We repair concrete roofs, tank tops and bund walls, and we build our own site equipment. Short runs of upstand now need scaffolding for a few metres of cement. We want a 3D-printing drone that lays the paste in layers, directly on finished work. Two craft a year will do.

Crews already fill the paste into ordinary 310 mL cartridges: 50 mm outside, 47 mm bore, 215 mm long, M15 x 1.5 outlet. It yields at 1.1 kPa and weighs 1.7 kg/L. The craft uses our 22.2 V, 4 Ah packs (48 x 65 x 110 mm, 0.55 kg, rated 80 A) and our 101.6 mm square path computer. Site cameras follow 22 mm reflective balls. Work is in calm, dry air, with cement splashes and daily washing of whatever the paste touches.

Our workshop turns, mills, welds, cuts sheet and prints plastics. Suppliers cast, mould, forge, extrude, lay up composites, cut gears and assemble circuit boards.

| Need | Target |
|---|---|
| Bead | round, 8 mm, laid at 10 mm/s |
| Bead from one load | at least 3.5 m |
| Nozzle error | within 5 mm while the craft drifts 40 mm sideways or fore and aft, and 25 mm up or down |
| Clearance over the work | nothing hangs below the nozzle while printing |
| Flight on one charge | at least 10 min |
| Full thrust | at least 1.6 times the loaded weight |
| Mass with packs, without paste | 4.4 kg |
| Plan size, ready to fly | within 1.1 x 1.1 m |
| Landing | 0.5 m/s straight down |
| Cartridge change | by hand, no tools |
| Emergency stop | by radio, for rotors and all other drives |
| Parts and materials | about €6,000 a craft |

---

## What the bead asks of the craft

An 8 mm bead has 50 mm² of section, so 10 mm/s needs 500 mm³/s. In a 47 mm bore (1,735 mm²) the plunger moves at 0.29 mm/s. A stroke of 116 mm gives 201 mL: 0.34 kg, 4.0 m of bead and 400 s of printing.

The paste sets the pressure. Through 0.75 m of 8 mm passage it is 4 x 1.1 kPa x 0.75 / 0.008 = 4.1 bar, or 716 N on the plunger. I allow 800 N with lip drag.

## Keeping a drifting craft off the bead

| Choice | Taken | Weighed, and why it loses |
|---|---|---|
| Nozzle | three-limb delta arm | Fixed nozzle: 40 mm of drift goes straight into the bead. Crossed slides: 80 mm guideways in cement splash, one motor riding on the other |
| Paste | on the frame, with a hose | On the arm: cartridge, paste and gearmotor bring the moving mass to about 0.73 kg, or 0.72 N m if one 100 mm arm bears it; the servo is rated 0.6 |
| Rotors | four | Six in a ring within 1.1 m, tips 40 mm apart, sweep at most 0.57 m²; four of 430 mm sweep 0.58 m² with two motors and controllers fewer |
| Packs | two | One gives about 7 min, and its 80 A falls short of the 110 A at full throttle |
| Legs | folding | Fixed legs that clear the nozzle in its printing place hang below it as it prints |

The rotors stand on a 665 mm diagonal. Their 430 mm propellers pass 40 mm apart. The cartridge lies fore and aft under the frame, with a pack on each side.

## The arm

The upper arms are 100 mm and the forearms 150 mm. A drift of 40 mm both ways is 57 mm at the corner, which tilts a forearm by asin(57/150) = 22°. The ball links allow 36°; forearms under about 97 mm would reach that limit. The shoulders then work between roughly 5° above and 64° below level, inside their range of 20° above to 80° below. Paired rods, 45 mm apart, keep the platform level.

The shoulders stand at 52 mm radius, which leaves about 7 mm between the servos' tails.

## Pushing paste without loading the frame

A gearmotor turns a Tr8 x 2 screw through 30 and 54 teeth: 20 rpm gives 11 rpm and 0.37 mm/s. The screw pushes a crosshead, tube and piston. Its reaction goes through a 51100 thrust bearing into the bulkhead, and four M4 tie rods return it to the outlet plate. At the 1,200 N limit each rod carries 300 N, or 34 MPa on the thread's 8.8 mm² stress area. The printed holder carries no feed force, unless the far end switch fails: then it stops the crosshead at up to 1,200 N, for which its inserts have still to be worked out.

Paste stays in an 8 mm bore by itself, but its strand must be cut. A bevelled visor swings under the orifice after the plunger has backed off. Open, it stands 3 mm above the orifice.

## What each drive must give

| Drive | Needs | Has |
|---|---|---|
| Rotor | 0.27 N m in hover, 0.5 at 25 N | 0.3 rated, 0.5 peak |
| Shoulder | 0.15 kg x 9.81 x 0.1 m = 0.15 N m if one arm bears all | 0.6 rated |
| Plunger | 800 N x 3.5 mm x 0.26 / 1.8 = 0.40 N m at the motor | limited to 0.6; motor 0.9 |
| Gate | under 0.02 N m | 0.18 peak |
| Leg | 27 N x 20 mm = 0.54 N m standing; about 2 landing, estimated | 3, self-locking |

An arm tube of 18 x 0.7 mm sees 25 N x 248 mm = 6.2 N m at its root clamp, or 39 MPa.

## Two craft a year, at €6,000 each

No mould or die pays at this number. Carbon plate and tube would save about 0.27 kg of some 0.65 kg. That alone doesn't reach 4.4 kg, so the cost aim decides for aluminium.

| Pieces | Material | Process and what it asks |
|---|---|---|
| Centre, motor and mount plates, deck | 6061-T6, 1.5 mm | laser cut; flat, with windows |
| Carrier | 7075-T6, 1.5 mm | laser cut |
| Arms, booms, legs, skids, rails, upper arms, push tube | 7075-T6 tube | sawn; only cross holes |
| Forearms, cross pins, tie rods | 7075-T6 rod | cut to length; pins and tie rods threaded |
| Clamps, bulkhead, outlet plate | 6061-T6 | milled |
| Case, lid, holder, hangers, tees, gear housing, delta base, arm joints, platform, hose collar, gate parts | PA12 | powder printed; close bores sized afterwards |
| Battery trays | PETG | filament printed on their floors |
| Crosshead, piston, union nut | acetal | milled or turned |
| Nozzle, outlet adapter | stainless 316 | turned; bear wet cement |
| Thrust collar | stainless 303 | turned |
| Pinion, wheel | brass C360, 7075-T6 | turned and hobbed |
| Power and extruder boards | FR4 | etched and assembled |

Motors, propellers, speed controllers, servos, retracts, gearmotor, screw, bearings, ball links, autopilot and regulators are bought.

## Leads and hose

Rotor supply leads run inside the arms and leave through a grommet beside each controller. The shoulder servos share one chained bus. The gate's lead follows a forearm. The hose loops behind the cartridge and slides through an eye in the delta base, so the arm can draw it down.

## Building and servicing it

1. Fit the power board to the lower plate, then clamp in arms and booms from below.
2. Add motors, controllers and legs.
3. Build the extruder on its holder and rails, and hang it from the lower plate.
4. Connect every lead to the power board, then close the upper plate. It comes off again without loosening an arm.
5. Add carrier, trays, delta arm, computer and lid.
6. Load cartridge and packs; fit the propellers last.

A union nut and four knurled nuts free the cartridge. One set screw frees the nozzle, which lifts out with its hose for washing. Before the washed hose goes back, the crew screws its union nut to a spare cartridge in a hand gun and fills it.

## Check against the brief

| Target | Verdict |
|---|---|
| 8 mm bead at 10 mm/s | met by calculation: the drive allows 12.8 mm/s, and a bead stays round under its own 1,700 x 9.81 x 0.008 = 133 Pa. Eight layers come near the 1.1 kPa yield, so the wait between layers is to be tested |
| 3.5 m a load | met by calculation: 201 mL / 50 mm² = 4.0 m. An empty hose would take 0.75 m of the first load and leave about 3.2 m, so the washed hose is filled from a spare cartridge |
| 5 mm error | to be tested; the arm reaches the whole drift range, and one sensor step is 0.5 mm at the elbow |
| Nothing below the nozzle | met: the open gate is next, 3 mm higher |
| 10 min | to be tested; 8 Ah x 0.8 / 30 A = 12.8 min |
| Thrust 1.6 | met by calculation: 100 N / (5.5 kg x 9.81) = 1.85 |
| 4.4 kg | missed: about 4.9 kg before leads and hose. Carbon saves too little, so a question to the buyer: may it weigh 5.5 - 0.34 = about 5.2 kg, plus what the changes below add? |
| 1.1 x 1.1 m | met: 940 mm over the skids, 900 mm over the propellers |
| Landing at 0.5 m/s | to be tested |
| Change by hand | no tool needed for the union nut and four 16 mm knurled nuts; that fingers free the knurled nuts' thread-locker is to be tested |
| Radio stop | missed if the autopilot hangs, as it alone cuts the rotors: the receiver's stop line must also block their throttle signals. A separate transistor cuts the other seven drives; all to be tested |
| €6,000 | not costed; aluminium stock, printed nylon and bought drives serve it, but their prices must be added up before release |

These weak spots remain open, each with what it needs:

- The rotors have no torque in reserve at 25 N, and the craft can't lose one. Barriers must keep people out from under and around it; how far out has to be worked out from the height of each site.
- An autopilot that hangs can't stop the rotors. So the receiver's stop line must also turn on four transistors on the power board, which hold the throttle signals at ground; they aren't in the model yet. A test must show that the controllers then stop.
- The shoulders have no brake. With the legs down the nozzle stands 20 mm off the ground, so the arm must be raised before power-off, and may sink. It needs a catch that holds it up without power.
- On the ground, about 7 N sideways at a skid brings a retract to its 3 N m peak, so landings must not drift. Each leg needs a stronger self-locking retract, sized for the little drift that remains; the side force which that drift puts on a skid has to be worked out first.
- The shut gate hangs 2.9 mm below the orifice; the arm lifts the nozzle first.
- Ball links and boards are unsealed, so only the paste parts may be washed. Against splashes the links need rubber boots and the boards a coating. The gate takes paste too, but comes out only after its cover and servo; to be washed in place it needs a sealed servo.
- Wet cement attacks anodised aluminium, so splashes must be wiped off the frame. The forearms and the bare outlet plate need an alkali-proof lacquer.

## Rotors and legs not yet safe to fly

The model that follows doesn't have the stronger retracts, the second rotor stop or the other changes named above. They, the open tests and the sums still to be done hold up its release. The barriers must stand before the first flight; the mass waits only for the buyer's answer.

design.py (build123d, millimetres) builds the pieces and their assembly, and ends with product, the parts list, where each made piece names the folder of its shop programs. Its other words: bodies: what moves as one, the first standing still; joins: how the copies of a body hold; joints: a tree, each at 0 in the pose drawn; lifted: off the floor for this move; stops: copies that meet at the end of a range; loops: pins that close a linkage; couples: gears, screws, belts and cables; cables: drawn only; order: each copy with the way it comes from, and how far; show: about six seconds of the product at work; yearly: how many are made in a year; spec: the ratings, loads, sizes and flows of such a product; drives: what moves each axis; tools: tool points with their payload; balances: it walks, flies, swims or balances; unit: two parts of one bought reducer or screw. Part 1 of 4:

FILE: design.py
"""A quadcopter that prints cement paste through a nozzle steadied by a delta arm."""

import math

from build123d import *


# The craft hovers with its legs raised and its gate open, and the nozzle's orifice lies on z = 0.

# ---- Holes and fasteners. Bolts have nylon-insert nuts; other threads in metal take thread-locker, the knurled nuts a reusable kind
M2_CLEAR, M25_CLEAR, M3_CLOSE, M3_CLEAR, M4_CLEAR = 2.4, 2.9, 3.2, 3.4, 4.5
M2_INSERT, M2_INSERT_L = 3, 4  # heat-set inserts: hole and length
M3_INSERT, M3_INSERT_L = 4, 5
M25_CORE, M3_CORE, M3_SINK = 2.05, 2.5, 6.8  # tap drills; countersink for ISO 10642
FIT, BOND, SLIP = 0.1, 0.3, 0.4  # play on the diameter: machined, bonded and printed seats
END_GAP = 0.5  # a sawn end stays off the floor of its bore where a bolt sets the length
LEAD_IN = 0.5

# ---- Airframe
Z_ARM = 354  # axis of the arms and booms
PLATE = 1.5
MOTOR_R = 665 / 2
ARM_ANGLES = (225, 315, 45, 135)  # the near arms first
BOOM_ANGLES = (180, 0)
TUBE_D, TUBE_WALL, STOUT_WALL = 18, 0.7, 1  # walls
TUBE_ROOT, ARM_TIP, BOOM_TIP = 48, 361, 226  # radii of the tubes' ends
WIRE_HOLE_R, ARM_GROMMET = 262, (10, 7, 12, 1.5)  # hole, bore, flange and its thickness, where the controller's leads enter the arm
CENTRE_APOTHEM, CENTRE_CORNER = 88, 8
CLAMP_W, CLAMP_H, CLAMP_T, CLAMP_SLIT, CLAMP_PITCH, CLAMP_CORNER = 30, 22, 6, 1, 24, 1
CLAMP_BORE = TUBE_D + 0.04
ROOT_CLAMPS = (52, 82)
CLAMP_SPAN = 56  # between the two clamps of a motor or of a retract
MOTOR_MOUNT_R, RETRACT_MOUNT_R = 329.5, 140
MOUNT_L, MOUNT_W, MOUNT_CORNER = 66, 32, 3
TIE_X, TIE_WAIST, TIE_NOTCH = 13, 29, 4
ARM_WINDOW, CENTRE_WINDOW = (20, 16), (40, 56)  # lightening cut-outs
LEAD_WINDOW, LEAD_WINDOW_Y = (24, 16), 46
FRONT_WINDOW, FRONT_WINDOW_Y = (38, 48), -51
REAR_WINDOW, REAR_WINDOW_Y, ACCESS_D = (38, 20), 37, 7  # for the regulators' leads
SIDE_WINDOW, SIDE_WINDOW_X = (22, 40), 31  # for the stop lead
Z_LOWER = Z_ARM - CLAMP_H / 2 - PLATE  # underside of the lower plates
Z_UPPER = Z_ARM + CLAMP_H / 2  # underside of the upper plates
Z_TOP = Z_UPPER + PLATE

# ---- Rotors
MOTOR_D, MOTOR_H, MOTOR_BASE_H, MOTOR_HUB_H, MOTOR_SHAFT = 47, 38, 8, 2, 4
MOTOR_PCD, MOTOR_VENT = 25, 10  # four M3 on a 25 mm cross
MOTOR_SLOTS, MOTOR_SLOT = 8, (7, 2)  # cooling air enters the base's rim
MOTOR_BEARINGS = (2, 25)  # heights of the two 684 bearings
PROP_HUB_D, PROP_HUB_H, PROP_PLATE_T, PROP_PITCH = 22, 6, 2, 12  # 4 mm pilot, two M3 at 12 mm
PROP_CONING = 3
BLADE = ((8, 14, 5, 0), (28, 20, 4, 16), (62, 38, 3.2, 21), (95, 40, 2.8, 15), (135, 34, 2.3, 12), (175, 26, 1.8, 11), (203, 18, 1.4, 12), (215, 8, 1, 12))  # radius, chord, thickness, twist
ESC = (47, 28, 13)

# ---- Landing gear
PIVOT_X, Z_PIVOT, LEG_DROOP, LEG_SWING = 132, 317.5, 1.5, 85  # lowered, each skid stands 20 outside its pivot
RETRACT_HOLES = (32, 14)
LEG_D, LEG_START, LEG_END, LEG_BOLTS = 16, 7, 322, (17, 309)  # along the leg, from the pivot
SOCKET_D, SOCKET_END = 20, 23
SKID_AT, SKID_D, SKID_L, SKID_CAP_D = 329, 10, 372, 18
TEE_D, TEE_L, TEE_RIM_D, TEE_RIM_L, TEE_BAR_D, TEE_BAR_L, TEE_PAD = 19, 31, 21, 3, 14, 40, 8

# ---- Computer and avionics
STANDOFF_L, STANDOFF_STUD, STANDOFF_TAP = 20, 6, 8
DECK, DECK_CORNER, DECK_WINDOW = (92, 102), 6, (68, 78)
CASE, CASE_CORNER, CASE_WALL = (115, 111, 31.5), 5, 1.8
CASE_VENTS, CASE_VENT, CASE_VENT_PITCH, CASE_VENT_Z = 20, (2, 7), 4.1, 9
NUC_SIZE, NUC_HOLES, NUC_Z, NUC_T = 101.6, (95, 90.4), 6, 1.6  # the 4 x 4 inch UCFF board
CASE_SEAM_X, CASE_SEAM, CASE_EYE_AT, CASE_EYE = 50, (0.8, 0.5), (-54, 24.5), 2.5
CASE_BOSS_D, CASE_OUTLET_AT, CASE_OUTLET_D = 8, (12, -33), 8  # the outlet is for the bus adapter's lead
LID_KEY = (6, 2.2)  # a rib in the case and a gap in the lip let the lid and its markers go on one way only
USB_Z, DC_Z = 11, 14
LEFT_PORTS = ((0, USB_Z, 16, 9), (22, USB_Z, 16, 9), (-26, USB_Z, 8, 8))  # y, z, width, height
RIGHT_PORTS = ((0, DC_Z, 11, 11), (-24, DC_Z + 1, 17, 15), (22, USB_Z, 17, 8))
EXHAUSTS, EXHAUST, EXHAUST_Z = 14, (2.4, 4), 26.5
LID_T, CROWN, CROWN_H, CROWN_SLOPE, CROWN_CORNER = 1.5, (96, 74), 6, 35, 10
CROWN_SLOTS, CROWN_SLOT, CROWN_SLOT_PITCH, CROWN_SLOT_Z = 3, (18, 2), 24, 3.5
LID_POST_D, LID_POST_BORE, LID_POST_FLOOR = 8.5, 6, 3
INTAKES, INTAKE, INTAKE_PITCH = 9, (3, 36), 6  # over the blower
MARKER_D, MARKER_Z, STALK_D, PEG_D, PEG_L = 22, 7.5, 6, 5, 7
MARKERS = (((-44, -31), (-70, -55)), ((44, -31), (70, -55)), ((-44, 31), (-70, 55)), ((22, 33), (28, 68)))  # root of the stalk, middle of the ball
AUTOPILOT, AUTOPILOT_X, PAD = (81.5, 50, 15.5), -15.5, (60, 40, 3)
POWER_BOARD, POWER_BOARD_CUT, POWER_PITCH, SPACER_H = (76, 84), 16, (52, 26), 3
BOARD_T, JACK_H, JACK_PITCH = 1.6, 5, 2
PACK_FUSE, PACK_FUSE_AT = (8, 41, 12), (6, -67)
PACK_PADS, PACK_PAD_Y, ROTOR_PAD_R, ROTOR_PAD_PITCH = (2.9, 12), -32, 35, 6  # plus and minus of each pack
FUSED_X, FUSED_Y, FUSED_PITCH = {"autopilot": -13.5, "servos": -4.5, "extruder": 4.5, "computer": 13.5}, 39.5, 4
JACK_X, SIGNAL_JACK_Y, LIGHT_JACK_Y, RETRACT_JACK_Y = 33.5, 15, -5.5, 4
HARNESS_JACK, GATE_JACK, STOP_JACK = (0, -3.5), (26.5, -4), (18.5, 8.5)
Z_CASE = Z_TOP + STANDOFF_L + PLATE
Z_LID = Z_CASE + CASE[2]
Z_POWER = Z_LOWER + PLATE + SPACER_H

# ---- Extruder: it lies along y
Z_SCREW = 307
STROKE, OVERTRAVEL, STROKE_DONE = 116, 2, 42  # the end switches trip one overtravel before the stops
HOUSING, HOUSING_DROP, HOUSING_CORNER, HOUSING_WALL = (64, 108, 34), 21, 4, 2
HOUSING_DISC_D, HOUSING_DISC_H, HOUSING_EYE, HOUSING_HUB_D, HOUSING_HUB_Z = 46, 1.5, 9.5, 19, 27
HOUSING_SCREW_X, HOUSING_SCREW_PITCH, HOUSING_BOSS_D, HOUSING_BOSS_H = (27.5, 18), 99, 7.5, 10  # x of the lower and the upper screws
DRIVER_BOARD, DRIVER_DROP, DRIVER_Z = (54, 56), 44.5, 29
DRIVER_JACKS, DRIVER_MOUTH = {"serial": -18.5, "motor": -6, "ends": 7.5, "supply": 17.5}, -29.5  # x of its sockets, and y of their mouths
JACK_WINDOW = (47, 7.5)  # the sockets look out through the housing's underside, so that no lead lies by the gears
DRIVER_SCREWS, DRIVER_SCREW_DROP, DRIVER_BOSS_D, DRIVER_HEAD = (25, 12.5), 56.25, 6.5, (4.2, 2)
Y_BULKHEAD, BULKHEAD_T, BULKHEAD_BORE = -149, 7, 10.5  # y of its rear face
MOTOR_POCKET, MOTOR_POCKET_DROP, SMALL_POCKET, SMALL_POCKET_PITCH, POCKET_CORNER, POCKET_FLOOR = (56, 36), 48, (28, 16), 39, 4.5, 2.5
JOURNAL, JOURNAL_L, SHAFT_FLAT = 6, 52, 2.5
HUB_BORE = JOURNAL + 0.02
BEARING_D, BEARING_W, BEARING_SEAT = 13, 5, 12.99  # 686, in an N7 seat
THRUST_BORE, THRUST_D, THRUST_H, THRUST_TRACK, THRUST_BALL = 10, 24, 9, 8.5, 4.762  # 51100
COLLAR_D, COLLAR_T, COLLAR_PILOT, COLLAR_PILOT_D = 18, 3, 4, THRUST_BORE + 0.01
SCREW_D, SCREW_LEAD, SCREW_L = 8, 2, 140  # Tr8 x 2
NUT_BODY, NUT_BODY_L, NUT_FLANGE, NUT_FLANGE_T, NUT_PCD = 10.2, 10, 22, 3.5, 16
MODULE, WHEEL_TEETH, PINION_TEETH, BACKLASH = 1, 54, 30, 0.08
WHEEL_NOSE, WHEEL_NOSE_L, WHEEL_HUB, WHEEL_HUB_L, WHEEL_FACE = 8, 1, 18, 9, 6
WHEEL_HOLES, WHEEL_HOLE_D, WHEEL_HOLE_R = 6, 12, 17
PINION_HUB, PINION_HUB_L, PINION_FACE, PINION_Z = 16, 7, 7, 1.5
SET_SCREW_L, SET_SCREW_Z, HUB_CHAMFER = 5, 5, 0.3  # z above the bulkhead
GEAR_CENTRES = MODULE * (WHEEL_TEETH + PINION_TEETH) / 2
GEARBOX_D, GEARBOX_OFFSET, GEARBOX_PCD, GEARBOX_BOSS = 37, 7, 31, 12
ROD_D, ROD_PITCH, ROD_L, ROD_THREADS, STOP_L = 4, 42, 400, (29, 23), 20
CROSSHEAD_T, CROSSHEAD_HALF, CROSSHEAD_TOP, CROSSHEAD_SHOULDER, CROSSHEAD_CORNER = 20, 26, (11, 14), -5, 4
CROSSHEAD_SOCKET, NUT_TAP, NUT_DRILL, GUIDE_D = 7, 8, 10.5, 4.2
MAGNET_D, MAGNET_BORE, MAGNET_T, MAGNET_DROP = 8, 3, 3, 12
MAGNET_SEAT, MAGNET_TAP, MAGNET_DRILL = (8.2, 4.5), 12.5, 15  # depths from the crosshead's side
PUSH_D, PUSH_L, PUSH_PIN, PUSH_PIN_AT = 14, 212, 3, 6
PUSH_SEAT = PUSH_D - 0.08  # tight in the crosshead, so that the piston stays on the axis with the cartridge out
PISTON_D, PISTON_L, PISTON_T, PISTON_HUB, PISTON_HUB_L, PISTON_CHAMFER = 44.4, 20, 6, 20, 12, 3  # it has no seal, and backs the cartridge's own plunger
PISTON_VENT, PISTON_VENT_PITCH = 3, 30  # air leaves the plunger's cup as the cartridge goes on
PUSH_HOLE = (PUSH_L - PISTON_HUB_L + PUSH_PIN_AT, 3.6)  # pin and screw only pull; the tube's ends push
Y_CARTRIDGE, CARTRIDGE_D, CARTRIDGE_BORE, CARTRIDGE_L = 15, 50, 47, 215  # the standard 310 mL cartridge
NIPPLE_D, NIPPLE_PITCH, NIPPLE_L = 15, 1.5, 16  # its M15 x 1.5 outlet
CARTRIDGE_END, CUP_BORE, CUP_L, CUP_CROWN = 2, PISTON_D - 0.08, 16, 2  # its front wall, and its plunger
OUTLET_SIZE, OUTLET_T, OUTLET_CORNER, OUTLET_RECESS, OUTLET_BORE = 54, 5.5, 6, 1.5, 16
UNION_D, UNION_L, UNION_TAP, UNION_CORE, UNION_BORE, UNION_KNURL = 22, 19.5, 11.5, 16.5, 10.2, (2, 17.5)  # seated on the plate, it squeezes its O-ring by 20 %
ADAPTER_FLANGE, ADAPTER_FLANGE_T, ADAPTER_L = 13.2, 2.5, 8
BORE, HOSE_D, HOSE_END_D, HOSE_END_L = 8, 11, 12.2, 18
BARB_L, BARB_NECK, BARB_RIDGE, BARB_TIP, BARB_CONE = 16, 9.4, 10, 8.7, 6  # the hose's mouth is countersunk to 9, and goes on warm
FERRULE_D, FERRULE_AT, FERRULE_WAY = 13, (0.5, 8.5), 13.6  # as crimped; the way lets nozzle and hose out upward for washing
Y_FRONT = Y_BULKHEAD - BULKHEAD_T
Y_SHOULDER = Y_BULKHEAD + THRUST_H + COLLAR_T  # the lead screw's shoulder
Y_HOME = Y_BULKHEAD + STOP_L + CROSSHEAD_T  # rear face of the crosshead, drawn back
Y_CROSSHEAD = Y_HOME + STROKE_DONE
Y_PISTON = Y_CROSSHEAD - CROSSHEAD_SOCKET + PUSH_L - PISTON_HUB_L
Y_OUTLET = Y_CARTRIDGE + CARTRIDGE_L - OUTLET_RECESS
Y_UNION = Y_OUTLET + OUTLET_T
Y_ADAPTER = Y_UNION + UNION_CORE - ADAPTER_FLANGE_T

# ---- Holder, rails and trays
RAIL_D, RAIL_PITCH, RAIL_L, RAIL_RING, Z_RAIL = 10, 60, 142, 15, 333.5  # 10 mm payload rails at 60 mm centres
HANGER_Y, HANGER_W, HANGER_BRIDGE, HANGER_SCREWS = 66, 10, 7.5, 32
PINCH_X, PINCH_EAR, PINCH_DROP = 39.5, 4, 4.5  # the screw that draws a hanger's eye shut, the ear beyond it, and its seat under the rail's axis
HOLDER_HALF, HOLDER_INSIDE, HOLDER_WALL, HOLDER_TOP, HOLDER_NECK, HOLDER_NOSE = 61, 27.5, 3, 20, 18.5, -15
HOLDER_CHEEK, HOLDER_SCREWS, HOLDER_PAD = (-84, -20), (54, 11, 0, 10), (8, 19)  # screws: pitch across and up, middle
HOLDER_WINDOWS, HOLDER_WINDOW_DROP = ((-28, 50, 14), (36, 24, 14)), 28  # y, length, height
HOLDER_RING_Y = Y_HOME + STROKE + 2 * OVERTRAVEL  # the crosshead's rear stop
HOLDER_RING_T, HOLDER_RING_TOP, LUG_W = 9, 28, 10
HOLDER_FEET, HOLDER_FOOT = (44, 100), (22, 8)
REED, REED_SEAT, REED_DROP = (23, 9, 5), 0.6, 8
REED_TRIP, REED_SLIDE = 12, 6  # the magnet opens a switch from this far off; each is slid in its seat to set it
Z_CARRIER = 263
CARRIER, CARRIER_CORNER, CARRIER_WINDOW, TRAY_WINDOW, TRAY_WINDOW_AT = (234, 132), 4, (74, 76), (34, 38), (74, 35)
CARRIER_SLOT, CARRIER_NOTCH = (62, 10), 10  # the driver reaches the hangers' pinch screws through the notches
SERVO_REGULATOR, SERVO_REGULATOR_AT = (20, 40, 22), (-68, -42)
WINDOW_CORNER = 14
BATTERY, BATTERY_X, BATTERY_CORNER, PACK_VOLTS = (48, 110, 65), 72, 5, 22.2
BATTERY_PAD = (47, 106, 1)
TRAY_FLOOR, TRAY_WALL, TRAY_PLAY, TRAY_END_H, TRAY_SIDE_H, TRAY_END_TOP = 2.5, 2, 1.5, 35.5, 20, 103
TRAY_SCREWS, TRAY_LIP, TRAY_BORDER = (108, 40), 3, (4, 1)
TRAY_GUSSET = 18  # braces the end walls
STRAP_W, STRAP_T, STRAP_SLOT = 20, 1.2, (3, 22)
Z_TRAY = Z_CARRIER + PLATE
Z_TRAY_FLOOR = Z_TRAY + TRAY_FLOOR
Z_BATTERY = Z_TRAY_FLOOR + BATTERY_PAD[2]

# ---- Delta arm
LIMB_ANGLES = (210, 330, 90)
Z_SHOULDER, SHOULDER_R, UPPER_ARM, FOREARM, PLATFORM_R, ROD_SPACING = 206, 52, 100, 150, 30, 45
SHOULDER_RANGE, BALL_TILT = (-20, 80), 36  # degrees below level; one shoulder's whole range tilts the links by 36, and the printing corrections by 22
PLATFORM_AT = Vector(-8, 2, 55)
SERVO_W, SERVO_L, SERVO_NOSE, SERVO_HOLES, SERVO_HOLES_X = 32, 50, 11.5, (20, 22), -20
SERVO_BOSS, IDLER_FLOAT = (9, 3.5, 0.8), 0.3  # the ring on its nose; the idler slides out on its stub to meet the fork
HORN_D, HORN_FACE, HORN_PCD, HORN_HUB = 22, 19.3, 16, 7
HORN_ANGLES = (-90, 0, 90)
POST_R, POST_L, POST_ANGLES = 60, 35, (30, 150, 270)
BASE_T, BASE_R, BASE_EYE, BASE_ARM, BASE_EAR, BASE_BLEND = 6, 36, 16, (64, 38), 14, 4
HOSE_EYE_AT, HOSE_EYE, HOSE_EYE_D, HOSE_EYE_ROUND = (-54, 49), 18, 25, 2  # carries the hose, which slides in it
FENCE, FENCE_R, BASE_SLOT, BASE_SLOT_R = (18, 2.6, 2.5), 28, (30, 10), 39
FORK_CHEEK, FORK_HEEL, FORK_WEB, FORK_WEB_T, FORK_HALF, FORK_CORNER, FORK_LEAD_IN = 2.5, 3, 24, 4, (10.5, 13), 2, 1
ARM_FLANGE, ARM_FLANGE_T, ARM_FLANGE_PITCH, ARM_SPIGOT = 22, 2.5, 16, (9, 2)
ARM_SOCKET, ARM_SOCKET_L = (12, 9), 9.5
ARM_TUBE_D, ARM_TUBE_L = 6, 72  # it stands on the floors of both sockets
ARM_PIN, ARM_PIN_L, ARM_PIN_AT, ARM_PIN_PAD = 2, 12, 6, 5  # two parallel pins keep the elbow's axis parallel to the shoulder's
ELBOW_D, ELBOW_END_D, ELBOW_SOCKET_L = 13, 7.5, 13
ELBOW_FLOOR = UPPER_ARM - FORK_WEB - ARM_TUBE_L
BALL_D, BALL_NECK, BALL_W, EYE_D, EYE_W = 8, 4.2, 10, 12, 3
LINK_L, LINK_D, LINK_SEAT = 19, 5, 10
PIN_D, PIN_L, PIN_TAP, PIN_DRILL, PIN_CHAMFER = 5, ROD_SPACING - BALL_W, 7.5, 9.5, 0.3
BOSS_L, PIN_BORE = PIN_L - 0.4, PIN_D + 0.03  # reamed; the two balls centre the pin
FOREARM_D, FOREARM_L, FOREARM_CHAMFER = 3, FOREARM - 2 * LINK_SEAT, 0.3  # it stands on the floors of both links
PLATFORM_T, PLATFORM_HUB, PLATFORM_ARM_W, PLATFORM_BOSS = 4, 40, 26, 8.5
FLANGE_D, FLANGE_PCD, FLANGE_ANGLES = 32, 24, (30, 150, 270)
HOSE_COLLAR_T, HOSE_COLLAR_HUB, HOSE_COLLAR_H, HOSE_COLLAR_RIB, HOSE_COLLAR_BELL = 2, 19, 5.5, 2, 1.8
NOZZLE_D, Z_BARB = 10, 40  # its set screw holds it down on the shut gate
NOZZLE_L = Z_BARB + BARB_L

# ---- Nozzle gate: a visor that swings up beside the nozzle
GATE_R, GATE_OPEN, GATE_GAP = 19, 60, 0.05
Z_GATE = math.sqrt(GATE_R**2 - (BORE / 2) ** 2)
GATE_HUB, GATE_THROAT, GATE_CHEEK, GATE_HUB_T, GATE_HUB_L = 10, 11, 3, 6.5, 12
SHOE_T, SHOE_HALF, SHOE_BEVEL, SHOE_LAND = 2.5, 20, 8, 0.9  # half and bevel in degrees
GATE_STUB, GATE_STUB_L, GATE_HEAD = 7, 3.5, (4.4, 2.2)
MICRO, MICRO_NOSE, MICRO_EARS, MICRO_EAR_T, MICRO_HOLES, MICRO_TOP, MICRO_TOWER, MICRO_SPLINE = (22.8, 12.2, 22.7), 6.1, 32.3, 2.5, 27.8, 6.8, 4, 4.8
MICRO_HORN, MICRO_HUB_L, MICRO_FACE = (7, 7, 4, 1.5), 3, 14.5  # hub, reach, width and thickness of its horn; the horn's face stands so far from the ears' seat
MICRO_END = MICRO_FACE - 1  # of its spline
Y_MICRO = MICRO_HUB_L - GATE_THROAT / 2 - GATE_HUB_T - MICRO_FACE  # seat of its ears
Z_MICRO = Z_GATE + MICRO[0] / 2 - MICRO_NOSE  # middle of its case
GATE_HOLDER_W, GATE_HOLDER_Z, GATE_ROOF, GATE_NECK, GATE_FLANGE_T, GATE_PILOT = 20, (6, 42), 26, 18, 6, 1.6
GATE_FRAME, GATE_LEG, GATE_LEG_W = (Y_MICRO + 0.2, -16), (9, 13), 13  # y of the frame that holds the servo, and of the leg that carries the gate's stub
COVER_L, COVER_WALL, COVER_LEDGE, COVER_WINDOW, COVER_WINDOW_Z, COVER_SLOT, COVER_SLOT_Y = 18, 1.5, 3, (12, 10), 29, (9, 4), -35
NOZZLE_SCREW_Z, NOZZLE_SCREW_L = 33, 8
TIP_MARKER_D, TIP_MARKER_AT, TIP_PEG = 8, (15, -19.5, 21), 3

BASE = (Align.CENTER, Align.CENTER, Align.MIN)
CUT = Mode.SUBTRACT
ALONG_X, ALONG_Y, FLIP = Rot(0, 90, 0), Rot(-90, 0, 0), Rot(180, 0, 0)


# ======== Features that many pieces share


def polar(radius, angle):
    return radius * math.cos(math.radians(angle)), radius * math.sin(math.radians(angle))


def corners(width, height, x=0, y=0):
    """The four places of a rectangular pattern about x, y."""
    return [(x + i * width / 2, y + j * height / 2) for i in (-1, 1) for j in (-1, 1)]


def barrel(d, start, end, axis=Location(), mode=Mode.ADD):
    """A round boss or bore from start to end along an axis."""
    with Locations(axis * Pos(0, 0, start)):
        Cylinder(d / 2, end - start, align=BASE, mode=mode)


def block(x, y, z, mode=Mode.ADD):
    """A pad or pocket between two values each of x, y and z."""
    with Locations((sum(x) / 2, sum(y) / 2, sum(z) / 2)):
        Box(abs(x[1] - x[0]), abs(y[1] - y[0]), abs(z[1] - z[0]), mode=mode)


def span(size, middle=0):
    return middle - size / 2, middle + size / 2


def lead_in(d, mouth):
    """The chamfer at the mouth of a bore; the z of mouth points into the bore."""
    with Locations(mouth):
        Cone(d / 2 + LEAD_IN, d / 2, LEAD_IN, align=BASE, mode=CUT)


def section(*points):
    """A half section (radius, z), to be revolved about z."""
    with BuildSketch(Plane.XZ) as half:
        Polygon(*points, align=None)
    return half.sketch


def drill_point(d):
    """Height of the cone that a 140 degree drill leaves."""
    return d / 2 * math.tan(math.radians(20))


def tapped_hole(mouth, thread, drilled, d=3, core=M3_CORE):
    """A blind tapped hole; the z of mouth points into the work."""
    with Locations(mouth):
        barrel(d, 0, thread, mode=CUT)
        barrel(core, thread, drilled, mode=CUT)
        with Locations((0, 0, drilled)):
            Cone(core / 2, 0, drill_point(core), align=BASE, mode=CUT)


def barb(foot):
    """Outline of a hose barb from its foot to its tip, as (radius, z)."""
    ridge = foot + BARB_L - BARB_CONE
    return [(BARB_NECK / 2, foot), (BARB_NECK / 2, ridge - 1.5), (BARB_RIDGE / 2, ridge - 0.5), (BARB_RIDGE / 2, ridge), (BARB_TIP / 2, foot + BARB_L)]


def gear_outline(teeth):
    """Involute spur teeth of 20 degrees, with a tooth on +x."""
    pitch = MODULE * teeth / 2
    base, root, tip = pitch * math.cos(math.radians(20)), pitch - 1.25 * MODULE, pitch + MODULE

    def involute(radius):
        angle = math.acos(min(base / radius, 1))
        return math.tan(angle) - angle

    half = (math.pi * MODULE - 2 * BACKLASH) / (4 * pitch) + involute(pitch)
    flank = [(r, math.degrees(half - involute(r))) for r in (root + (tip - root) * k / 4 for k in range(5))]
    step = 360 / teeth
    with BuildSketch() as outline:
        with BuildLine():
            for at in (k * step for k in range(teeth)):
                Spline(*[polar(r, at - a) for r, a in flank])
                ThreePointArc(polar(tip, at - flank[-1][1]), polar(tip, at), polar(tip, at + flank[-1][1]))
                Spline(*[polar(r, at + a) for r, a in reversed(flank)])
                ThreePointArc(polar(root, at + flank[0][1]), polar(root, at + step / 2), polar(root, at + step - flank[0][1]))
        make_face()
    return outline.sketch


def stalk(root, ball):
    """The axis of a marker's stalk, pointing from the middle of the ball back to the lid."""
    centre = Vector(*ball, MARKER_Z)
    way = Vector(*root, LID_T + STALK_D / 2 + 0.2) - centre
    return Plane(centre, z_dir=way).location, way.length


CLAMP_HOLES = [(Rot(0, 0, angle) * Pos(r, side * CLAMP_PITCH / 2)).position for angle in ARM_ANGLES + BOOM_ANGLES for r in ROOT_CLAMPS for side in (-1, 1)]
DECK_HOLES = [p for p in CLAMP_HOLES if abs(p.X) < abs(p.Y) < ROOT_CLAMPS[0]]  # the deck's standoffs take the place of four screws
HANGER_HOLES = corners(HANGER_SCREWS, 2 * HANGER_Y)
PINCH_HOLES = corners(2 * PINCH_X, 2 * HANGER_Y)
POWER_HOLES = corners(*POWER_PITCH)
MOUNT_HOLES = corners(CLAMP_SPAN, CLAMP_PITCH)
ROD_HOLES = corners(ROD_PITCH, ROD_PITCH)
GUIDE_HOLES = [(x, y) for x, y in ROD_HOLES if y < 0]
HOUSING_HOLES = [(side * x, y) for side in (-1, 1) for x, y in zip(HOUSING_SCREW_X, span(HOUSING_SCREW_PITCH, -HOUSING_DROP))]
DRIVER_HOLES = corners(*DRIVER_SCREWS, y=-DRIVER_SCREW_DROP)
GEARBOX_HOLES = [(x, y - GEAR_CENTRES - GEARBOX_OFFSET) for x, y in (polar(GEARBOX_PCD / 2, angle) for angle in (30, 150, 210, 330))]
NUT_HOLES = [polar(NUT_PCD / 2, angle) for angle in (45, 135, 225, 315)]
WHEEL_HOLES_AT = [polar(WHEEL_HOLE_R, 360 * (k + 0.5) / WHEEL_HOLES) for k in range(WHEEL_HOLES)]
MOTOR_HOLES = [polar(MOTOR_PCD / 2, angle) for angle in (45, 135, 225, 315)]
POST_HOLES = [polar(POST_R, angle) for angle in POST_ANGLES]
TRAY_INNER_HOLES = [(POST_HOLES[0][0], side * POST_HOLES[0][1]) for side in (1, -1)]
TRAY_OUTER_HOLES = [(TRAY_SCREWS[0], side * TRAY_SCREWS[1]) for side in (1, -1)]
FLANGE_HOLES = [polar(FLANGE_PCD / 2, angle) for angle in FLANGE_ANGLES]
HORN_HOLES = [polar(HORN_PCD / 2, angle) for angle in HORN_ANGLES]
ARM_FLANGE_HOLES = corners(ARM_FLANGE_PITCH, ARM_FLANGE_PITCH)
MICRO_SCREWS = span(MICRO_HOLES, Z_MICRO)
ROTOR_PADS = [[(Rot(0, 0, angle) * Pos(ROTOR_PAD_R, y)).position for y in span(-ROTOR_PAD_PITCH)] for angle in ARM_ANGLES]  # plus, minus
SIGNAL_JACKS = [(math.copysign(JACK_X, x), math.copysign(SIGNAL_JACK_Y, y)) for x, y in (polar(1, angle) for angle in ARM_ANGLES)]
FUSED_PADS = {name: [(x + math.copysign(FUSED_PITCH / 2, x) * side, FUSED_Y) for side in (-1, 1)] for name, x in FUSED_X.items()}  # plus, minus
STRAP_X = span(BATTERY[0] + STRAP_T, BATTERY_X)
REED_Y = span(STROKE + 2 * REED_TRIP, (Y_HOME + HOLDER_RING_Y - CROSSHEAD_T) / 2)


# ======== Airframe


def make_tube(d, length, wall=TUBE_WALL, holes=()):
    """A sawn tube along x from 0, with cross holes (x, diameter) along y."""
    with BuildPart() as tube:
        with BuildSketch(Plane.YZ):
            Circle(d / 2)
            Circle(d / 2 - wall, mode=CUT)
        extrude(amount=length)
        for x, hole in holes:
            with Locations((x, 0)):
                barrel(hole, -d, d, ALONG_Y, CUT)
    return tube.part


def make_arm():
    with BuildPart() as arm:
        add(make_tube(TUBE_D, ARM_TIP - TUBE_ROOT))
        with Locations((WIRE_HOLE_R - TUBE_ROOT, 0)):
            barrel(ARM_GROMMET[0], -TUBE_D, 0, mode=CUT)
    return arm.part


def make_boom():
    return make_tube(TUBE_D, BOOM_TIP - TUBE_ROOT)


def make_clamp():
    """A slit collar round a tube that lies along z. Screws from below draw it shut, and short ones from above hold the upper plate."""
    with BuildPart() as clamp:
        with BuildSketch():
            RectangleRounded(CLAMP_W, CLAMP_H, CLAMP_CORNER)
            Circle(CLAMP_BORE / 2, mode=CUT)
        extrude(amount=CLAMP_T)
        lead_in(CLAMP_BORE, Pos(0, 0, CLAMP_T) * FLIP)
        with Locations((0, 0, CLAMP_T / 2)), GridLocations(CLAMP_PITCH, 0, 2, 1):
            barrel(M3_CLOSE, -CLAMP_H / 2, CLAMP_SLIT / 2, ALONG_Y, CUT)
            barrel(3, CLAMP_SLIT / 2, CLAMP_H / 2, ALONG_Y, CUT)  # M3
        block((0, CLAMP_W), span(CLAMP_SLIT), (0, CLAMP_T), CUT)
    return clamp.part


def centre_outline():
    """What both centre plates share: the octagon, the clamps' holes and the windows over the arms."""
    with BuildSketch() as outline:
        RegularPolygon(CENTRE_APOTHEM, 8, major_radius=False, rotation=22.5)
        fillet(outline.vertices(), CENTRE_CORNER)
        with Locations(*CLAMP_HOLES):
            Circle(M3_CLEAR / 2, mode=CUT)
        with PolarLocations(sum(ROOT_CLAMPS) / 2, 4, start_angle=45):
            RectangleRounded(*ARM_WINDOW, MOUNT_CORNER, mode=CUT)
    return outline.sketch


def make_lower_plate():
    with BuildPart() as plate:
        with BuildSketch():
            add(centre_outline())
            with Locations(*HANGER_HOLES, *POWER_HOLES):
                Circle(M3_CLEAR / 2, mode=CUT)
            RectangleRounded(*CENTRE_WINDOW, CENTRE_CORNER, mode=CUT)
            with GridLocations(0, 2 * LEAD_WINDOW_Y, 1, 2):
                RectangleRounded(*LEAD_WINDOW, MOUNT_CORNER, mode=CUT)
            with GridLocations(sum(ROOT_CLAMPS), 0, 2, 1):
                RectangleRounded(*ARM_WINDOW, MOUNT_CORNER, mode=CUT)
        extrude(amount=PLATE)
    return plate.part


def make_upper_plate():
    with BuildPart() as plate:
        with BuildSketch():
            add(centre_outline())
            with Locations((0, FRONT_WINDOW_Y)):
                RectangleRounded(*FRONT_WINDOW, MOUNT_CORNER, mode=CUT)
            with Locations((0, REAR_WINDOW_Y)):
                RectangleRounded(*REAR_WINDOW, MOUNT_CORNER, mode=CUT)
            with Locations((SIDE_WINDOW_X, 0)):
                RectangleRounded(*SIDE_WINDOW, MOUNT_CORNER, mode=CUT)
            with Locations(*[(x, y) for x, y in HANGER_HOLES if y > 0]):
                Circle(ACCESS_D / 2, mode=CUT)  # the driver reaches the rear hanger's screws
        extrude(amount=PLATE)
    return plate.part


def make_motor_plate():
    with BuildPart() as plate:
        with BuildSketch():
            RectangleRounded(MOUNT_L, MOUNT_W, MOUNT_CORNER)
            with Locations((MOTOR_R - MOTOR_MOUNT_R, 0)):
                Circle(MOTOR_D / 2)
                Circle(MOTOR_VENT / 2, mode=CUT)
                with Locations(*MOTOR_HOLES):
                    Circle(M3_CLEAR / 2, mode=CUT)
            with Locations(*MOUNT_HOLES):
                Circle(M3_CLEAR / 2, mode=CUT)
        extrude(amount=PLATE)
    return plate.part


def make_mount_plate():
    """Lies under a pair of clamps, and carries a speed controller or a retract."""
    with BuildPart() as plate:
        with BuildSketch():
            RectangleRounded(MOUNT_L, MOUNT_W, MOUNT_CORNER)
            with Locations(*MOUNT_HOLES, *corners(*RETRACT_HOLES)):
                Circle(M3_CLEAR / 2, mode=CUT)
            with GridLocations(2 * TIE_X, TIE_WAIST + TIE_NOTCH, 2, 2):
                Rectangle(TIE_NOTCH, TIE_NOTCH, mode=CUT)
            RectangleRounded(*ARM_WINDOW, MOUNT_CORNER, mode=CUT)
        extrude(amount=PLATE)
    return plate.part


def make_leg():
    return make_tube(LEG_D, LEG_END - LEG_START - END_GAP, holes=[(x - LEG_START, M3_CLOSE) for x in LEG_BOLTS])


def make_skid():
    return make_tube(SKID_D, SKID_L)


def make_tee():
    """Joins leg and skid; the origin is on the skid's axis, and the leg comes from -x."""
    with BuildPart() as tee:
        barrel(TEE_D, -TEE_L, -TEE_BAR_D / 2, ALONG_X)
        barrel(TEE_RIM_D, -TEE_L, TEE_RIM_L - TEE_L, ALONG_X)
        with Locations(Pos(-TEE_BAR_D / 2, 0) * ALONG_X):
            Cone(TEE_D / 2, SKID_D / 2, TEE_BAR_D / 2 + 2, align=BASE)
        barrel(TEE_BAR_D, *span(TEE_BAR_L), ALONG_Y)
        with Locations((LEG_BOLTS[1] - SKID_AT, 0)):
            barrel(TEE_PAD, *span(SOCKET_D), ALONG_Y)  # seats of the cross bolt and its nut
            barrel(M3_CLEAR, -SOCKET_D, SOCKET_D, ALONG_Y, CUT)
        barrel(LEG_D + BOND, -TEE_L, LEG_END - SKID_AT, ALONG_X, CUT)
        lead_in(LEG_D + BOND, Pos(-TEE_L, 0) * ALONG_X)
        barrel(SKID_D + BOND, *span(TEE_BAR_L), ALONG_Y, CUT)
        lead_in(SKID_D + BOND, Pos(0, -TEE_BAR_L / 2) * ALONG_Y)
    return tee.part


# ======== Computer and boards


def make_deck():
    with BuildPart() as deck:
        with BuildSketch():
            RectangleRounded(*DECK, DECK_CORNER)
            RectangleRounded(*DECK_WINDOW, DECK_CORNER, mode=CUT)
            with Locations(*DECK_HOLES):
                Circle(M3_CLEAR / 2, mode=CUT)
        extrude(amount=PLATE)
    return deck.part


def make_computer_case():
    width, depth, height = CASE
    with BuildPart() as case:
        with BuildSketch():
            RectangleRounded(width, depth, CASE_CORNER)
        extrude(amount=height)
        chamfer(case.edges().group_by(Axis.Z)[0], LEAD_IN)
        with BuildSketch(Plane.XY.offset(CASE_WALL)):
            RectangleRounded(width - 2 * CASE_WALL, depth - 2 * CASE_WALL, CASE_CORNER - CASE_WALL)
        extrude(amount=height, mode=CUT)
        with Locations(*corners(*NUC_HOLES)):
            barrel(CASE_BOSS_D, CASE_WALL, NUC_Z)
            barrel(M3_INSERT, NUC_Z - M3_INSERT_L, NUC_Z, mode=CUT)
        with Locations(*DECK_HOLES):
            barrel(M3_CLEAR, 0, CASE_WALL, mode=CUT)
        with Locations(CASE_OUTLET_AT):
            barrel(CASE_OUTLET_D, 0, CASE_WALL, mode=CUT)
        block(span(LID_KEY[0]), (CASE_WALL - depth / 2, CASE_WALL + LID_KEY[1] - depth / 2), (height - 2 * LID_T, height))
        for x, y in corners(2 * CASE_SEAM_X, depth):  # seams beside the corners
            block(span(CASE_SEAM[0], x), span(2 * CASE_SEAM[1], y), (0, height), CUT)
        with Locations((CASE_EYE_AT[0], -depth / 2, CASE_EYE_AT[1])):
            barrel(CASE_EYE, 0, CASE_CORNER, ALONG_Y, CUT)
        with BuildSketch(Plane.XZ):  # vents, front and back
            with Locations((0, CASE_VENT_Z)), GridLocations(CASE_VENT_PITCH, 0, CASE_VENTS, 1):
                Rectangle(*CASE_VENT)
        extrude(amount=depth, both=True, mode=CUT)
        for side, ports in ((-1, LEFT_PORTS), (1, RIGHT_PORTS)):
            for y, z, across, high in ports:
                block((side * (width / 2 - CASE_WALL), side * width), span(across, y), span(high, z), CUT)
        with BuildSketch(Plane.YZ):  # the blower's outlet
            with Locations((0, EXHAUST_Z)), GridLocations(CASE_VENT_PITCH, 0, EXHAUSTS, 1):
                Rectangle(*EXHAUST)
        extrude(amount=width, mode=CUT)
    return case.part


def make_computer_lid():
    post_foot = NUC_Z + NUC_T - CASE[2]
    with BuildPart() as lid:
        with BuildSketch():
            RectangleRounded(*CASE[:2], CASE_CORNER)
        extrude(amount=LID_T)
        with BuildSketch(Plane.XY.offset(LID_T)):
            RectangleRounded(*CROWN, CROWN_CORNER)
        extrude(amount=CROWN_H, taper=CROWN_SLOPE)
        for root, ball in MARKERS:
            axis, length = stalk(root, ball)
            barrel(STALK_D, MARKER_D / 2, length, axis)
            barrel(PEG_D, MARKER_D / 2 - PEG_L, MARKER_D / 2, axis)
        with BuildSketch():
            RectangleRounded(CROWN[0] - 2 * LID_T, CROWN[1] - 2 * LID_T, CROWN_CORNER - LID_T)
        extrude(amount=CROWN_H, taper=CROWN_SLOPE, mode=CUT)
        with BuildSketch():
            with GridLocations(INTAKE_PITCH, 0, INTAKES, 1):
                SlotOverall(INTAKE[1], INTAKE[0], rotation=90)
        extrude(amount=LID_T + CROWN_H, mode=CUT)
        with BuildSketch(Plane.XZ):  # slots in the crown's front and rear slopes
            with Locations((0, CROWN_SLOT_Z)), GridLocations(CROWN_SLOT_PITCH, 0, CROWN_SLOTS, 1):
                SlotOverall(*CROWN_SLOT)
        extrude(amount=CROWN[1] / 2, both=True, mode=CUT)
        with BuildSketch():  # a lip locates it in the case
            RectangleRounded(*(size - 2 * CASE_WALL - 2 * SLIP for size in CASE[:2]), CASE_CORNER - CASE_WALL)
            RectangleRounded(*(size - 2 * CASE_WALL - 2 * SLIP - 2 * LID_T for size in CASE[:2]), LID_T, mode=CUT)
            with Locations((0, CASE_WALL - CASE[1] / 2)):
                Rectangle(LID_KEY[0] + 4 * SLIP, 4 * LID_KEY[1], mode=CUT)
        extrude(amount=-LID_T)
        with Locations(*corners(*NUC_HOLES)):  # hollow posts press the board on its bosses
            barrel(LID_POST_D, post_foot, 0)
            barrel(LID_POST_BORE, post_foot + LID_POST_FLOOR, LID_T, mode=CUT)
            barrel(M3_CLEAR, post_foot, 0, mode=CUT)
    return lid.part


def make_power_board():
    with BuildPart() as board:
        with BuildSketch() as outline:
            Rectangle(*POWER_BOARD)
            chamfer(outline.vertices(), POWER_BOARD_CUT)
            with Locations(*POWER_HOLES):
                Circle(M3_CLOSE / 2, mode=CUT)
        extrude(amount=BOARD_T)
    return board.part


def make_extruder_board():
    """Its origin is its middle; y is up in the housing, and the parts face the gears."""
    with BuildPart() as board:
        with BuildSketch():
            Rectangle(*DRIVER_BOARD)
            with Locations(*[(x, y + DRIVER_DROP) for x, y in DRIVER_HOLES]):
                Circle(2.2 / 2, mode=CUT)
        extrude(amount=BOARD_T)
    return board.part


# ======== Extruder. In the drive's pieces the screw's axis is z, toward the viewer, and y is up.


def make_bulkhead():
    with BuildPart() as bulkhead:
        with BuildSketch():
            with Locations((0, -HOUSING_DROP)):
                RectangleRounded(*HOUSING[:2], HOUSING_CORNER)
            with Locations(*HOUSING_HOLES, *corners(*HOLDER_SCREWS), *GEARBOX_HOLES):
                Circle(M3_CLEAR / 2, mode=CUT)
            with Locations(*ROD_HOLES):
                Circle(ROD_D / 2, mode=CUT)  # M4
            with Locations((0, -GEAR_CENTRES)):
                Circle((GEARBOX_BOSS + FIT) / 2, mode=CUT)
            Circle(BULKHEAD_BORE / 2, mode=CUT)
        extrude(amount=BULKHEAD_T)
        with BuildSketch(Plane.XY.offset(POCKET_FLOOR)):
            with Locations((0, -MOTOR_POCKET_DROP)):
                RectangleRounded(*MOTOR_POCKET, POCKET_CORNER)
            with GridLocations(0, SMALL_POCKET_PITCH, 1, 2):
                RectangleRounded(*SMALL_POCKET, POCKET_CORNER)
        extrude(amount=BULKHEAD_T, mode=CUT)
        barrel(BEARING_SEAT, BULKHEAD_T - BEARING_W, BULKHEAD_T, mode=CUT)
        lead_in(BEARING_SEAT, Pos(0, 0, BULKHEAD_T) * FLIP)
    return bulkhead.part


def make_gear_housing():
    width, height, depth = HOUSING
    ceiling = depth - HOUSING_WALL
    with BuildPart() as housing:
        with BuildSketch():
            with Locations((0, -HOUSING_DROP)):
                RectangleRounded(width, height, HOUSING_CORNER)
        extrude(amount=depth)
        fillet(housing.edges().group_by(Axis.Z)[-1], HOUSING_WALL)
        with BuildSketch():
            with Locations((0, -HOUSING_DROP)):
                RectangleRounded(width - 2 * HOUSING_WALL, height - 2 * HOUSING_WALL, HOUSING_CORNER - HOUSING_WALL)
        extrude(amount=ceiling, mode=CUT)
        with Locations((0, 0, depth)):
            Cone(HOUSING_DISC_D / 2, HOUSING_DISC_D / 2 - LEAD_IN, HOUSING_DISC_H, align=BASE)
        barrel(HOUSING_HUB_D, HOUSING_HUB_Z, ceiling)
        barrel(BEARING_D + SLIP, HOUSING_HUB_Z, HOUSING_HUB_Z + BEARING_W + 1, mode=CUT)  # the bearing is bonded in line, on the journal
        lead_in(BEARING_D + SLIP, Pos(0, 0, HOUSING_HUB_Z))
        barrel(HOUSING_EYE, HOUSING_HUB_Z, depth + HOUSING_DISC_H, mode=CUT)
        with Locations(*HOUSING_HOLES):
            barrel(HOUSING_BOSS_D, 0, HOUSING_BOSS_H)
            barrel(M3_INSERT, 0, M3_INSERT_L + 2, mode=CUT)
        with Locations(*DRIVER_HOLES):
            barrel(DRIVER_BOSS_D, DRIVER_Z, ceiling)
            barrel(M2_CLEAR, DRIVER_Z, depth, mode=CUT)
            barrel(DRIVER_HEAD[0], depth - DRIVER_HEAD[1], depth, mode=CUT)
        block(span(JACK_WINDOW[0]), span(2 * HOUSING_WALL, -HOUSING_DROP - height / 2), span(JACK_WINDOW[1], DRIVER_Z - BOARD_T - JACK_H / 2), CUT)
    return housing.part


def make_gear(teeth, hub, hub_l, face, screw_z, nose=None):
    """A spur gear on a hub with an M3 set screw; nose is a step that bears on a bearing's inner ring."""
    with BuildPart() as gear:
        with BuildSketch(Plane.XY.offset(hub_l)):
            add(gear_outline(teeth))
        extrude(amount=face)
        foot = [(nose[0] / 2, 0), (nose[0] / 2, nose[1]), (hub / 2, nose[1])] if nose else [(hub / 2 - HUB_CHAMFER, 0), (hub / 2, HUB_CHAMFER)]
        revolve(section((0, 0), *foot, (hub / 2, hub_l), (0, hub_l)), Axis.Z)
        barrel(HUB_BORE, 0, hub_l + face, mode=CUT)
        with Locations((0, 0, screw_z)):
            barrel(3, 0, hub, ALONG_X, CUT)
    return gear.part


def make_gear_wheel():
    with BuildPart() as wheel:
        add(make_gear(WHEEL_TEETH, WHEEL_HUB, WHEEL_HUB_L, WHEEL_FACE, SET_SCREW_Z, (WHEEL_NOSE, WHEEL_NOSE_L)))
        with Locations(*WHEEL_HOLES_AT):
            barrel(WHEEL_HOLE_D, WHEEL_HUB_L, WHEEL_HUB_L + WHEEL_FACE, mode=CUT)
    return wheel.part


def make_pinion():
    return make_gear(PINION_TEETH, PINION_HUB, PINION_HUB_L, PINION_FACE, SET_SCREW_Z - PINION_Z)


def make_thrust_collar():
    """Carries the thrust from the screw's shoulder to the shaft washer of the 51100."""
    top, pilot = COLLAR_T + COLLAR_PILOT, COLLAR_PILOT_D / 2
    with BuildPart() as collar:
        revolve(section((0, 0), (COLLAR_D / 2, 0), (COLLAR_D / 2, COLLAR_T), (pilot, COLLAR_T), (pilot, top - HUB_CHAMFER), (pilot - HUB_CHAMFER, top), (0, top)), Axis.Z)
        barrel(HUB_BORE, 0, top, mode=CUT)
    return collar.part


def make_tie_rod():
    with BuildPart() as rod:
        barrel(ROD_D, 0, ROD_L)  # M4 at both ends
    return rod.part


def crosshead_outline():
    half, (top_half, top) = CROSSHEAD_HALF, CROSSHEAD_TOP
    with BuildSketch() as outline:
        Polygon((-half, -half), (half, -half), (half, CROSSHEAD_SHOULDER), (top_half, top), (-top_half, top), (-half, CROSSHEAD_SHOULDER), align=None)
        fillet(outline.vertices(), CROSSHEAD_CORNER)
    return outline.sketch

def make_crosshead():
    half, top = CROSSHEAD_HALF, CROSSHEAD_TOP[1]
    with BuildPart() as crosshead:
        with BuildSketch():
            add(crosshead_outline())
            with Locations(*GUIDE_HOLES):
                Circle(GUIDE_D / 2, mode=CUT)  # it slides on the lower tie rods
            Circle((NUT_BODY + FIT) / 2, mode=CUT)
        extrude(amount=CROSSHEAD_T)
        barrel(PUSH_SEAT, 0, CROSSHEAD_SOCKET, mode=CUT)
        lead_in(PUSH_SEAT, Location())
        for x, y in NUT_HOLES:
            tapped_hole(Pos(x, y, CROSSHEAD_T) * FLIP, NUT_TAP, NUT_DRILL)
        with Locations((0, 0, CROSSHEAD_SOCKET / 2)):
            barrel(3, 0, top, ALONG_Y, CUT)  # M3, for the screw that pins the push tube
        side = Pos(-half, -MAGNET_DROP, CROSSHEAD_T / 2) * ALONG_X
        barrel(MAGNET_SEAT[0], 0, MAGNET_SEAT[1], side, CUT)
        tapped_hole(side, MAGNET_TAP, MAGNET_DRILL, 2.5, M25_CORE)
    return crosshead.part


def make_push_tube():
    with BuildPart() as tube:
        add(make_tube(PUSH_D, PUSH_L, STOUT_WALL, [PUSH_HOLE]))
        with Locations((CROSSHEAD_SOCKET / 2, 0)):
            barrel(PUSH_HOLE[1], 0, PUSH_D, mode=CUT)
    return tube.part


def make_piston():
    r, edge, back = PISTON_D / 2, PISTON_CHAMFER, PISTON_L - PISTON_T
    with BuildPart() as piston:
        revolve(section((0, 0), (PISTON_HUB / 2, 0), (PISTON_HUB / 2, back), (r, back), (r, PISTON_L - edge), (r - edge, PISTON_L), (0, PISTON_L)), Axis.Z)
        barrel(PUSH_D + FIT, 0, PISTON_HUB_L, mode=CUT)
        with Locations((0, 0, PUSH_PIN_AT)):
            barrel(PUSH_PIN, *span(PISTON_HUB), ALONG_X, CUT)
        with GridLocations(0, PISTON_VENT_PITCH, 1, 2):
            barrel(PISTON_VENT, back, PISTON_L, mode=CUT)
    return piston.part


def make_outlet_plate():
    with BuildPart() as plate:
        with BuildSketch():
            RectangleRounded(OUTLET_SIZE, OUTLET_SIZE, OUTLET_CORNER)
            Circle(OUTLET_BORE / 2, mode=CUT)
            with Locations(*ROD_HOLES):
                Circle(M4_CLEAR / 2, mode=CUT)
        extrude(amount=OUTLET_T)
        barrel(CARTRIDGE_D + SLIP, 0, OUTLET_RECESS, mode=CUT)  # centres the cartridge
    return plate.part


def make_outlet_adapter():
    """A hose tail; the union nut presses its flange on the O-ring, and turns without it."""
    flange, shank = ADAPTER_FLANGE / 2, BARB_RIDGE / 2
    with BuildPart() as adapter:
        revolve(section((BORE / 2, 0), (flange, 0), (flange, ADAPTER_FLANGE_T), (shank, ADAPTER_FLANGE_T), (shank, ADAPTER_L - 1), *barb(ADAPTER_L), (BORE / 2, ADAPTER_L + BARB_L)), Axis.Z)
    return adapter.part


def make_union_nut():
    """Knurled, and turned by hand."""
    with BuildPart() as nut:
        barrel(UNION_D, 0, UNION_L)
        chamfer(nut.edges().filter_by(GeomType.CIRCLE), LEAD_IN)
        barrel(NIPPLE_D, 0, UNION_TAP, mode=CUT)  # M15 x 1.5, for the cartridge's outlet
        barrel(NIPPLE_D - NIPPLE_PITCH, 0, UNION_CORE, mode=CUT)
        barrel(UNION_BORE, 0, UNION_L, mode=CUT)
    return nut.part


# ======== Holder, rails and trays


def make_rail():
    return make_tube(RAIL_D, RAIL_L)


def make_hanger():
    """Two slit eyes, each drawn shut on its rail by a screw from below; the origin is between the rails."""
    top, rail, end, across = Z_LOWER - Z_RAIL, RAIL_PITCH / 2, PINCH_X + PINCH_EAR, span(HANGER_W)
    with BuildPart() as hanger:
        block((0, end), across, (top - HANGER_BRIDGE, top))
        block((rail, end), across, (-PINCH_DROP, top))
        with Locations((rail, 0)):
            barrel(RAIL_RING, *across, ALONG_Y)
            barrel(RAIL_D + FIT, *across, ALONG_Y, CUT)
            lead_in(RAIL_D + FIT, Pos(0, across[0]) * ALONG_Y)
        block((rail, end), across, span(CLAMP_SLIT), CUT)
        with Locations((PINCH_X, 0)):
            barrel(M3_CLEAR, -PINCH_DROP, top, mode=CUT)
            barrel(M3_INSERT, top - M3_INSERT_L, top, mode=CUT)
        with Locations((HANGER_SCREWS / 2, 0)):
            barrel(M3_INSERT, 0, top, mode=CUT)
        mirror(about=Plane.YZ)
    return hanger.part


def make_holder():
    """Bonded to the rails, it seats the cartridge and carries drive, trays and delta arm; the origin is on the screw's axis."""
    floor, outside, rail = Z_TRAY - Z_SCREW, HOLDER_INSIDE + HOLDER_WALL, Z_RAIL - Z_SCREW
    with BuildPart() as holder:
        with BuildSketch(Plane.YZ.offset(HOLDER_INSIDE)):
            Polygon((Y_BULKHEAD, HOLDER_NOSE), HOLDER_CHEEK, (-HOLDER_HALF, floor), (HOLDER_HALF, floor), (HOLDER_HALF, HOLDER_TOP),
                    (-HOLDER_HALF, HOLDER_TOP), (-HOLDER_HALF, HOLDER_NECK), (Y_BULKHEAD, HOLDER_NECK), align=None)
            with Locations((sum(REED_Y) / 2 - HOLDER_WINDOWS[0][1], HOLDER_WINDOWS[0][2] / 2)):
                SlotOverall(*HOLDER_WINDOWS[0][1:], mode=CUT)
            for y, length, height in HOLDER_WINDOWS:
                with Locations((y, -HOLDER_WINDOW_DROP), (y, height / 2)):
                    SlotOverall(length, height, mode=CUT)
        extrude(amount=HOLDER_WALL)
        block(span(HOLDER_PAD[0], HOLDER_SCREWS[0] / 2), (Y_BULKHEAD, Y_BULKHEAD + HOLDER_PAD[0]), span(HOLDER_PAD[1], HOLDER_SCREWS[3]))
        with Locations((RAIL_PITCH / 2, 0, rail)):
            for side in (-1, 1):
                barrel(RAIL_RING, *span(LUG_W, side * (HOLDER_HALF - LUG_W / 2)), ALONG_Y)
        mirror(about=Plane.YZ)
        for y in (HOLDER_RING_Y, HOLDER_HALF - HOLDER_RING_T):  # two frames round the cartridge
            block(span(2 * outside), (y, y + HOLDER_RING_T), (floor, HOLDER_TOP))
            block(span(2 * HOLDER_INSIDE - RAIL_D / 2), (y, y + HOLDER_RING_T), (HOLDER_TOP, HOLDER_RING_TOP))
        for side in (-1, 1):
            block(span(2 * outside), (side * HOLDER_HALF, side * (HOLDER_HALF - HOLDER_FOOT[0] + 6)), (floor, floor + HOLDER_FOOT[1]))
        barrel(CARTRIDGE_BORE + 2 * LEAD_IN + 0.4, HOLDER_RING_Y, Y_CARTRIDGE, ALONG_Y, CUT)
        barrel(CARTRIDGE_D + SLIP, Y_CARTRIDGE, HOLDER_HALF, ALONG_Y, CUT)
        for y in (HOLDER_RING_Y + HOLDER_RING_T, HOLDER_HALF):
            lead_in(CARTRIDGE_D + SLIP, Pos(0, y) * ALONG_Y * FLIP)
        with Locations(*[(x, 0, z) for x, z in ROD_HOLES]):
            barrel(M4_CLEAR, 0, HOLDER_HALF, ALONG_Y, CUT)
        with Locations((0, 0, rail)), GridLocations(RAIL_PITCH, 0, 2, 1):
            barrel(RAIL_D + BOND, *span(2 * HOLDER_HALF), ALONG_Y, CUT)
            lead_in(RAIL_D + BOND, Pos(0, HOLDER_HALF) * ALONG_Y * FLIP)
        with Locations(*[(x, Y_BULKHEAD, z) for x, z in corners(*HOLDER_SCREWS)]):
            barrel(M3_INSERT, 0, M3_INSERT_L + 1.5, ALONG_Y, CUT)
        with Locations(*corners(*HOLDER_FEET)):
            barrel(M3_INSERT, floor, floor + M3_INSERT_L + 1.5, mode=CUT)
        with Locations(POST_HOLES[2]):
            barrel(ACCESS_D, floor, floor + HOLDER_FOOT[1], mode=CUT)  # room for the head of the front post's screw
        for y in REED_Y:  # seats of the end switches
            block((-outside, REED_SEAT - outside), span(REED[0] + REED_SLIDE, y), span(REED[1] + SLIP, -REED_DROP), CUT)
    return holder.part


def make_carrier():
    with BuildPart() as carrier:
        with BuildSketch():
            RectangleRounded(*CARRIER, CARRIER_CORNER)
            RectangleRounded(*CARRIER_WINDOW, WINDOW_CORNER, mode=CUT)
            with Locations(*corners(*(2 * v for v in TRAY_WINDOW_AT))[1:]):  # none over the servo regulator
                RectangleRounded(*TRAY_WINDOW, CARRIER_CORNER, mode=CUT)
            with GridLocations(2 * TRAY_SCREWS[0], 0, 2, 1):
                SlotOverall(*CARRIER_SLOT, rotation=90, mode=CUT)
            with Locations(*PINCH_HOLES):
                Circle(CARRIER_NOTCH / 2, mode=CUT)
            with Locations(*[(side * x, 0) for side in (-1, 1) for x in STRAP_X]):
                SlotOverall(STRAP_SLOT[1] + STRAP_SLOT[0], STRAP_SLOT[0], rotation=90, mode=CUT)
            with Locations(*corners(*HOLDER_FEET), POST_HOLES[2], *[(side * x, y) for side in (-1, 1) for x, y in TRAY_INNER_HOLES + TRAY_OUTER_HOLES]):
                Circle(M3_CLEAR / 2, mode=CUT)
        extrude(amount=PLATE)
    return carrier.part
